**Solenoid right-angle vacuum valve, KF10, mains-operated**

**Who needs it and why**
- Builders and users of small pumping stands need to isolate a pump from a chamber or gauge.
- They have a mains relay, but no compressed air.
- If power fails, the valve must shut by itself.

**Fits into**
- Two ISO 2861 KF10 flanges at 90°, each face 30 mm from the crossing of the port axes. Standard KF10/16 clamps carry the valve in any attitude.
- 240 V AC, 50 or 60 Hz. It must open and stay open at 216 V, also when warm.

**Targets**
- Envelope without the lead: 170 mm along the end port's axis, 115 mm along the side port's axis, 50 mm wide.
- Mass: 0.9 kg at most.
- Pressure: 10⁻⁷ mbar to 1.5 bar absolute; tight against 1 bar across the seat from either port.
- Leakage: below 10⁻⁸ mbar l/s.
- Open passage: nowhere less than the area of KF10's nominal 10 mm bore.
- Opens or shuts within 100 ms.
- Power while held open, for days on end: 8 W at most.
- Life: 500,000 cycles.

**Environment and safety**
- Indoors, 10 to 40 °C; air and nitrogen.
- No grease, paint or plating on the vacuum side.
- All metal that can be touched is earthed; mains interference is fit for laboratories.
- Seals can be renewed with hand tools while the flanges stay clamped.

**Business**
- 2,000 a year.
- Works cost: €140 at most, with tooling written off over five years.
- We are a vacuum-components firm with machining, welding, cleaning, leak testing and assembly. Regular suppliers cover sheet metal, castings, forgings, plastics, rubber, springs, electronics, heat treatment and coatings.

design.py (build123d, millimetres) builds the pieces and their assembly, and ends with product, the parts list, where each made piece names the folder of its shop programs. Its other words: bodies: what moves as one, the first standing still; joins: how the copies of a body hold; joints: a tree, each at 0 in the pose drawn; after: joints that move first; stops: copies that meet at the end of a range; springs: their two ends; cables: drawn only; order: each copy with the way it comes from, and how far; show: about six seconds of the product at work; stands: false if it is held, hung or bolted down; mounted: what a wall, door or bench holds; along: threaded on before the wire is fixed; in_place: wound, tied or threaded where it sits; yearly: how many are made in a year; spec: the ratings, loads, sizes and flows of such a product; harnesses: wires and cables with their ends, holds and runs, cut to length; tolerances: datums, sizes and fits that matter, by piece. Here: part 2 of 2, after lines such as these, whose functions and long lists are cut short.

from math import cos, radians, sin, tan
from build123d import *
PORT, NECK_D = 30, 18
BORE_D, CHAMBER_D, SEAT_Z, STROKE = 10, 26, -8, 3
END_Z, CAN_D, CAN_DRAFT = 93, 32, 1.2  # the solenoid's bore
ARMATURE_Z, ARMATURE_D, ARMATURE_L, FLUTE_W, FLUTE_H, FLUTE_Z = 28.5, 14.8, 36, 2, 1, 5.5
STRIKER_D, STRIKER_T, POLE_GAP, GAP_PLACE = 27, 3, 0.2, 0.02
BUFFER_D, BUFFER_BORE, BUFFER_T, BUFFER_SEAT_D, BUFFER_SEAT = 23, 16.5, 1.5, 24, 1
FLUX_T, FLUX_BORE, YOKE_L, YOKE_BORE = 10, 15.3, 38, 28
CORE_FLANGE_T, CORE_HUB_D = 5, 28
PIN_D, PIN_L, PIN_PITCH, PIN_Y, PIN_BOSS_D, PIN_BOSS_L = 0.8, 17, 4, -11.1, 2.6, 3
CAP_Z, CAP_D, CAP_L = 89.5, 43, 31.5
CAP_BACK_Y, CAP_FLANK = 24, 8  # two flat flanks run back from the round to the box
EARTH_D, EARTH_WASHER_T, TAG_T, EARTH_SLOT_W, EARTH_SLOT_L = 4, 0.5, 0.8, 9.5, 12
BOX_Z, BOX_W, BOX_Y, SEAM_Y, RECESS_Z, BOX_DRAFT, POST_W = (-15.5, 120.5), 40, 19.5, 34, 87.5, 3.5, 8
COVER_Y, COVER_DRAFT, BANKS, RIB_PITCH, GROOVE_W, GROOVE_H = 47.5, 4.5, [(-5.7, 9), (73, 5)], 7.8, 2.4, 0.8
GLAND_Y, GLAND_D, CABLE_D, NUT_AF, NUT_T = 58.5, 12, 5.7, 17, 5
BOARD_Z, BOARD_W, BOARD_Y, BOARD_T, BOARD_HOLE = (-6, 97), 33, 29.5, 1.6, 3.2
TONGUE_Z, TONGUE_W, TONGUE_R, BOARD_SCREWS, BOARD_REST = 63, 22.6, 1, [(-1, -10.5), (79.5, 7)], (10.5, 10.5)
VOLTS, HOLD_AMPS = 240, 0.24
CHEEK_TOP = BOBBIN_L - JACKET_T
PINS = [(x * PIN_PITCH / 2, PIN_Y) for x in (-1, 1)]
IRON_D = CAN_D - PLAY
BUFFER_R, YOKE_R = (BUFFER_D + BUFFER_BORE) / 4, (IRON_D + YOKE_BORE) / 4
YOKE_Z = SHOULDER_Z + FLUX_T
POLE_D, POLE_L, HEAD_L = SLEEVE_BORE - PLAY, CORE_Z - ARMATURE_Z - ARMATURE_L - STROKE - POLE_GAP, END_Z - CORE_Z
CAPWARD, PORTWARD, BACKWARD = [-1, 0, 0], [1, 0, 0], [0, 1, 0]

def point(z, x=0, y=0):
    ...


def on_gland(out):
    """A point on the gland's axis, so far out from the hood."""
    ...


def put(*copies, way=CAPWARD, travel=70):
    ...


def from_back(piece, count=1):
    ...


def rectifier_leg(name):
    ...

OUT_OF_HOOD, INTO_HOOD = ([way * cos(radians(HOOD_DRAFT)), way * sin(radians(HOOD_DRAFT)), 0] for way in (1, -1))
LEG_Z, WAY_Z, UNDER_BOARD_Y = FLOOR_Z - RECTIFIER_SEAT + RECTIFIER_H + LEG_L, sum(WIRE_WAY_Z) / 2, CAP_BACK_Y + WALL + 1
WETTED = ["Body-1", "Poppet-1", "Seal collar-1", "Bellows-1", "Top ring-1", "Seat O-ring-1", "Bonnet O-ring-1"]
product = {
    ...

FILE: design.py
    # The stem and the retaining ring (30 N m, 4.5 kN) are screwed in with locking compound; no join is listed for it
    "order": [
        {"group": "bellows unit", "steps": [{"put": ["Poppet-1"]}, put("Bellows-1"), put("Top ring-1"),
                                            put("Seal collar-1", way=PORTWARD), put("Seat O-ring-1", way=PORTWARD)]},
        {"group": "winding", "steps": [{"put": ["Bobbin-1"]}, put("Terminal pin-1", "Terminal pin-2"),
                                       {"put": ["Coil-1"], "in_place": "wound"}, put("Coil jacket-1")]},
        {"group": "stop", "steps": [{"put": ["Flux washer-1"]}, put("Buffer-1", way=PORTWARD)]},
        {"group": "rod", "steps": [{"put": ["Armature-1"]}, put("Stem-1", way=PORTWARD)]},
        {"group": "actuator", "steps": [
            {"put": ["Housing-1"]}, put("Guide bush-1", way=PORTWARD), put("@rod", travel=100),
            # The poppet is held by its flats while the armature is turned, so that the bellows isn't twisted
            put("Spring-1", way=PORTWARD), put("@bellows unit", way=PORTWARD),
            put("@stop"), put("Sleeve-1"), put("Yoke-1"), put("@winding"), put("Core-1"),
            put("Key pin-1", way=BACKWARD, travel=10), put("Retaining ring-1")]},
        {"put": ["Body-1"]}, put("Bonnet O-ring-1"), put("@actuator"),
        put(*[f"Washer-{n}" for n in (1, 2, 3, 4)]), put(*[f"Body screw-{n}" for n in (1, 2, 3, 4)], travel=90),
        {"put": ["Label-1"], "in_place": "wound"},  # wrapped once round
        put("Terminal base-1"), put("Base washer-1", "Base washer-2"), put("Base screw-1", "Base screw-2"),
        put("Earth lock washer-1"), put("Earth screw-1"), put("Rectifier-1"),
        from_back("Driver box"), from_back("Box washer", 2), from_back("Box screw", 2),
        from_back("Driver board"), from_back("Board screw", 2), put("Cap-1"), from_back("Cap screw", 2),
        from_back("Box cover"), from_back("Cover screw", 6),
        {"group": "cable entry", "steps": [{"put": ["Terminal hood-1"]}, put("Gland nut-1", way=[OUT_OF_HOOD[1], -OUT_OF_HOOD[0], 0]),
                                           put("Cable gland-1", way=OUT_OF_HOOD, travel=20)]},
        put("@cable entry", way=BACKWARD), from_back("Hood screw", 2)],
    "harnesses": [
        # The rectifier also carries the coil's current between the driver's pulses
        *[{"name": f"Coil lead {pole}", "after": "Rectifier-1",
           "ends": {"pin": {"on": f"Terminal pin-{n}", "by": "solder", "at": point(YOKE_Z + CHEEK_TOP + PIN_L, *PINS[n - 1]), "out": CAPWARD},
                    pole: rectifier_leg(pole)},
           "runs": [["pin", length, pole]], "wires": [[net, "pin.1", f"{pole}.1", f"AWG26 PTFE 600 V {colour}", HOLD_AMPS]]}
          for n, pole, net, colour, length in ((1, "minus", "COIL-", "black", 32), (2, "plus", "COIL+", "red", 45))],
        # They pass the box's floor and are soldered with the board held off its bosses; their slack lies under it
        {"name": "Drive leads", "after": "Box screw-1",
         "ends": {"ac1": rectifier_leg("ac1"), "ac2": rectifier_leg("ac2"),
                  **{f"pad{n}": {"board": "Driver board-1", "ref": ref, "out": [0, -1, 0]} for n, ref in ((1, "J2"), (2, "J3"))}},
         "runs": [[f"pad{n}", 120, point(TONGUE_Z - 15, x, CAP_BACK_Y), point(RECESS_Z - 3, x, UNDER_BOARD_Y), point(BOARD_Z[1], x, UNDER_BOARD_Y),
                   point(WAY_Z, x, CAP_BACK_Y), point(LEG_Z + 2 * n + 1, x + 3, 17), f"ac{n}"] for n, x in ((1, -1), (2, 0.5))],
         "wires": [["FEED", "pad1.1", "ac1.1", "AWG26 PTFE 600 V brown", HOLD_AMPS], ["DRAIN", "pad2.1", "ac2.1", "AWG26 PTFE 600 V grey", HOLD_AMPS]]},
        # Live, neutral and earth share one terminal block; from its fourth pole a link leads earth to the core.
        # The lead slides in the gland, which is tightened last
        {"name": "Mains lead", "after": "Board screw-1",
         "ends": {"supply": {"by": "open", "at": on_gland(52), "out": INTO_HOOD},  # goes on to the user's relay
                  "strip": {"by": "strip", "at": on_gland(-10), "along": INTO_HOOD},
                  "terminals": {"board": "Driver board-1", "ref": "J1", "by": "screw", "out": CAPWARD},
                  # Earth goes on from the core through the key pin and the retaining ring to the housing, and through the top ring to the body
                  "earth": {"on": "Earth screw-1", "by": "ring M4", "at": point(END_Z + EARTH_WASHER_T), "out": BACKWARD, "row": CAPWARD,
                            "after": "Earth screw-1"}},
         "holds": {"gland": {"by": "Cable gland-1", "at": on_gland(7), "along": INTO_HOOD, "after": "Hood screw-1"}},
         "runs": [["supply", 45, "gland", 17, "strip"], ["strip", 36, point(WAY_Z + 2, 0, COVER_Y), "terminals"],
                  ["terminals", 39, point(WAY_Z + 1, 4, CAP_BACK_Y), "earth"]],
         "cables": [{"kind": "3x0.75 mains cable", "d": CABLE_D, "from": "supply", "to": "strip",
                     "cores": [["L", "1", "1", "brown", HOLD_AMPS], ["N", "2", "2", "blue", HOLD_AMPS], ["PE", "3", "3", "green-yellow", 0]]}],
         "wires": [["L", "strip.1", "terminals.1", "0.75 mm2 brown", HOLD_AMPS], ["N", "strip.2", "terminals.2", "0.75 mm2 blue", HOLD_AMPS],
                   ["PE", "strip.3", "terminals.3", "0.75 mm2 green-yellow"], ["PE", "terminals.4", "earth.1", "0.75 mm2 green-yellow"]]}],
    "show": [{"move": {"lift": STROKE}, "seconds": 1.5}, {"move": {"lift": 0}, "seconds": 1.5}] * 2,
    "stands": False,
    "mounted": ["Body-1"],  # it hangs in the pipe clamps
    # The four lengths of iron that set the gap between the poles, each from its datum face
    "tolerances": {piece: {"datums": datums, "features": [{"at": face, "place": GAP_PLACE}]} for piece, face, *datums in (
        ("Armature", [0, 0, ARMATURE_L], [BUFFER_R, 0, STRIKER_T], [ARMATURE_D / 2, 0, ARMATURE_L / 2]),
        ("Flux washer", [BUFFER_R, 0, BUFFER_SEAT], [YOKE_R, 0, FLUX_T], [IRON_D / 2, 0, FLUX_T / 2]),
        ("Yoke", [YOKE_R, 0, 0], [YOKE_R, 0, YOKE_L], [IRON_D / 2, 0, YOKE_L / 2]),
        ("Core", [0, 0, -POLE_L], [YOKE_R, 0, 0], [IRON_D / 2, 0, CORE_FLANGE_T / 2]))},
    "spec": {
        "mates": [["Body-1", "KF10 flange", point(-PORT), PORTWARD], ["Body-1", "KF10 flange", point(0, 0, -PORT), [0, -1, 0]]],
        "vacuum": WETTED, "wetted": WETTED, "meets": ["air", "N2"], "mbar": 1e-8, "bar": 1, "bake_c": 60, "range_c": [5, 45],
        "volts": VOLTS, "watts": 6.5, "size": [153, None, CAP_D], "grams": 710,  # holding; 450 W for the first 35 ms
        "flows": [{"of": "air", "bar": 1, "in": point(1 - PORT), "out": point(0, 0, 1 - PORT),
                   "open": {"lift": STROKE}, "shut": {"lift": 0}, "bore": BORE_D}],
        "work": [{"drive": "lift", "by": "motor", "out": "lift", "travel": STROKE, "newtons": 20, "rated": 100}],
        # The plunger's 90 g land on the buffer at up to 2.7 m/s; 1.5 kN of that blow passes through the stem
        "loads": [{"in": "Body-1", "bar": 1}, {"joint": "lift", "newtons": 3800}]},
}
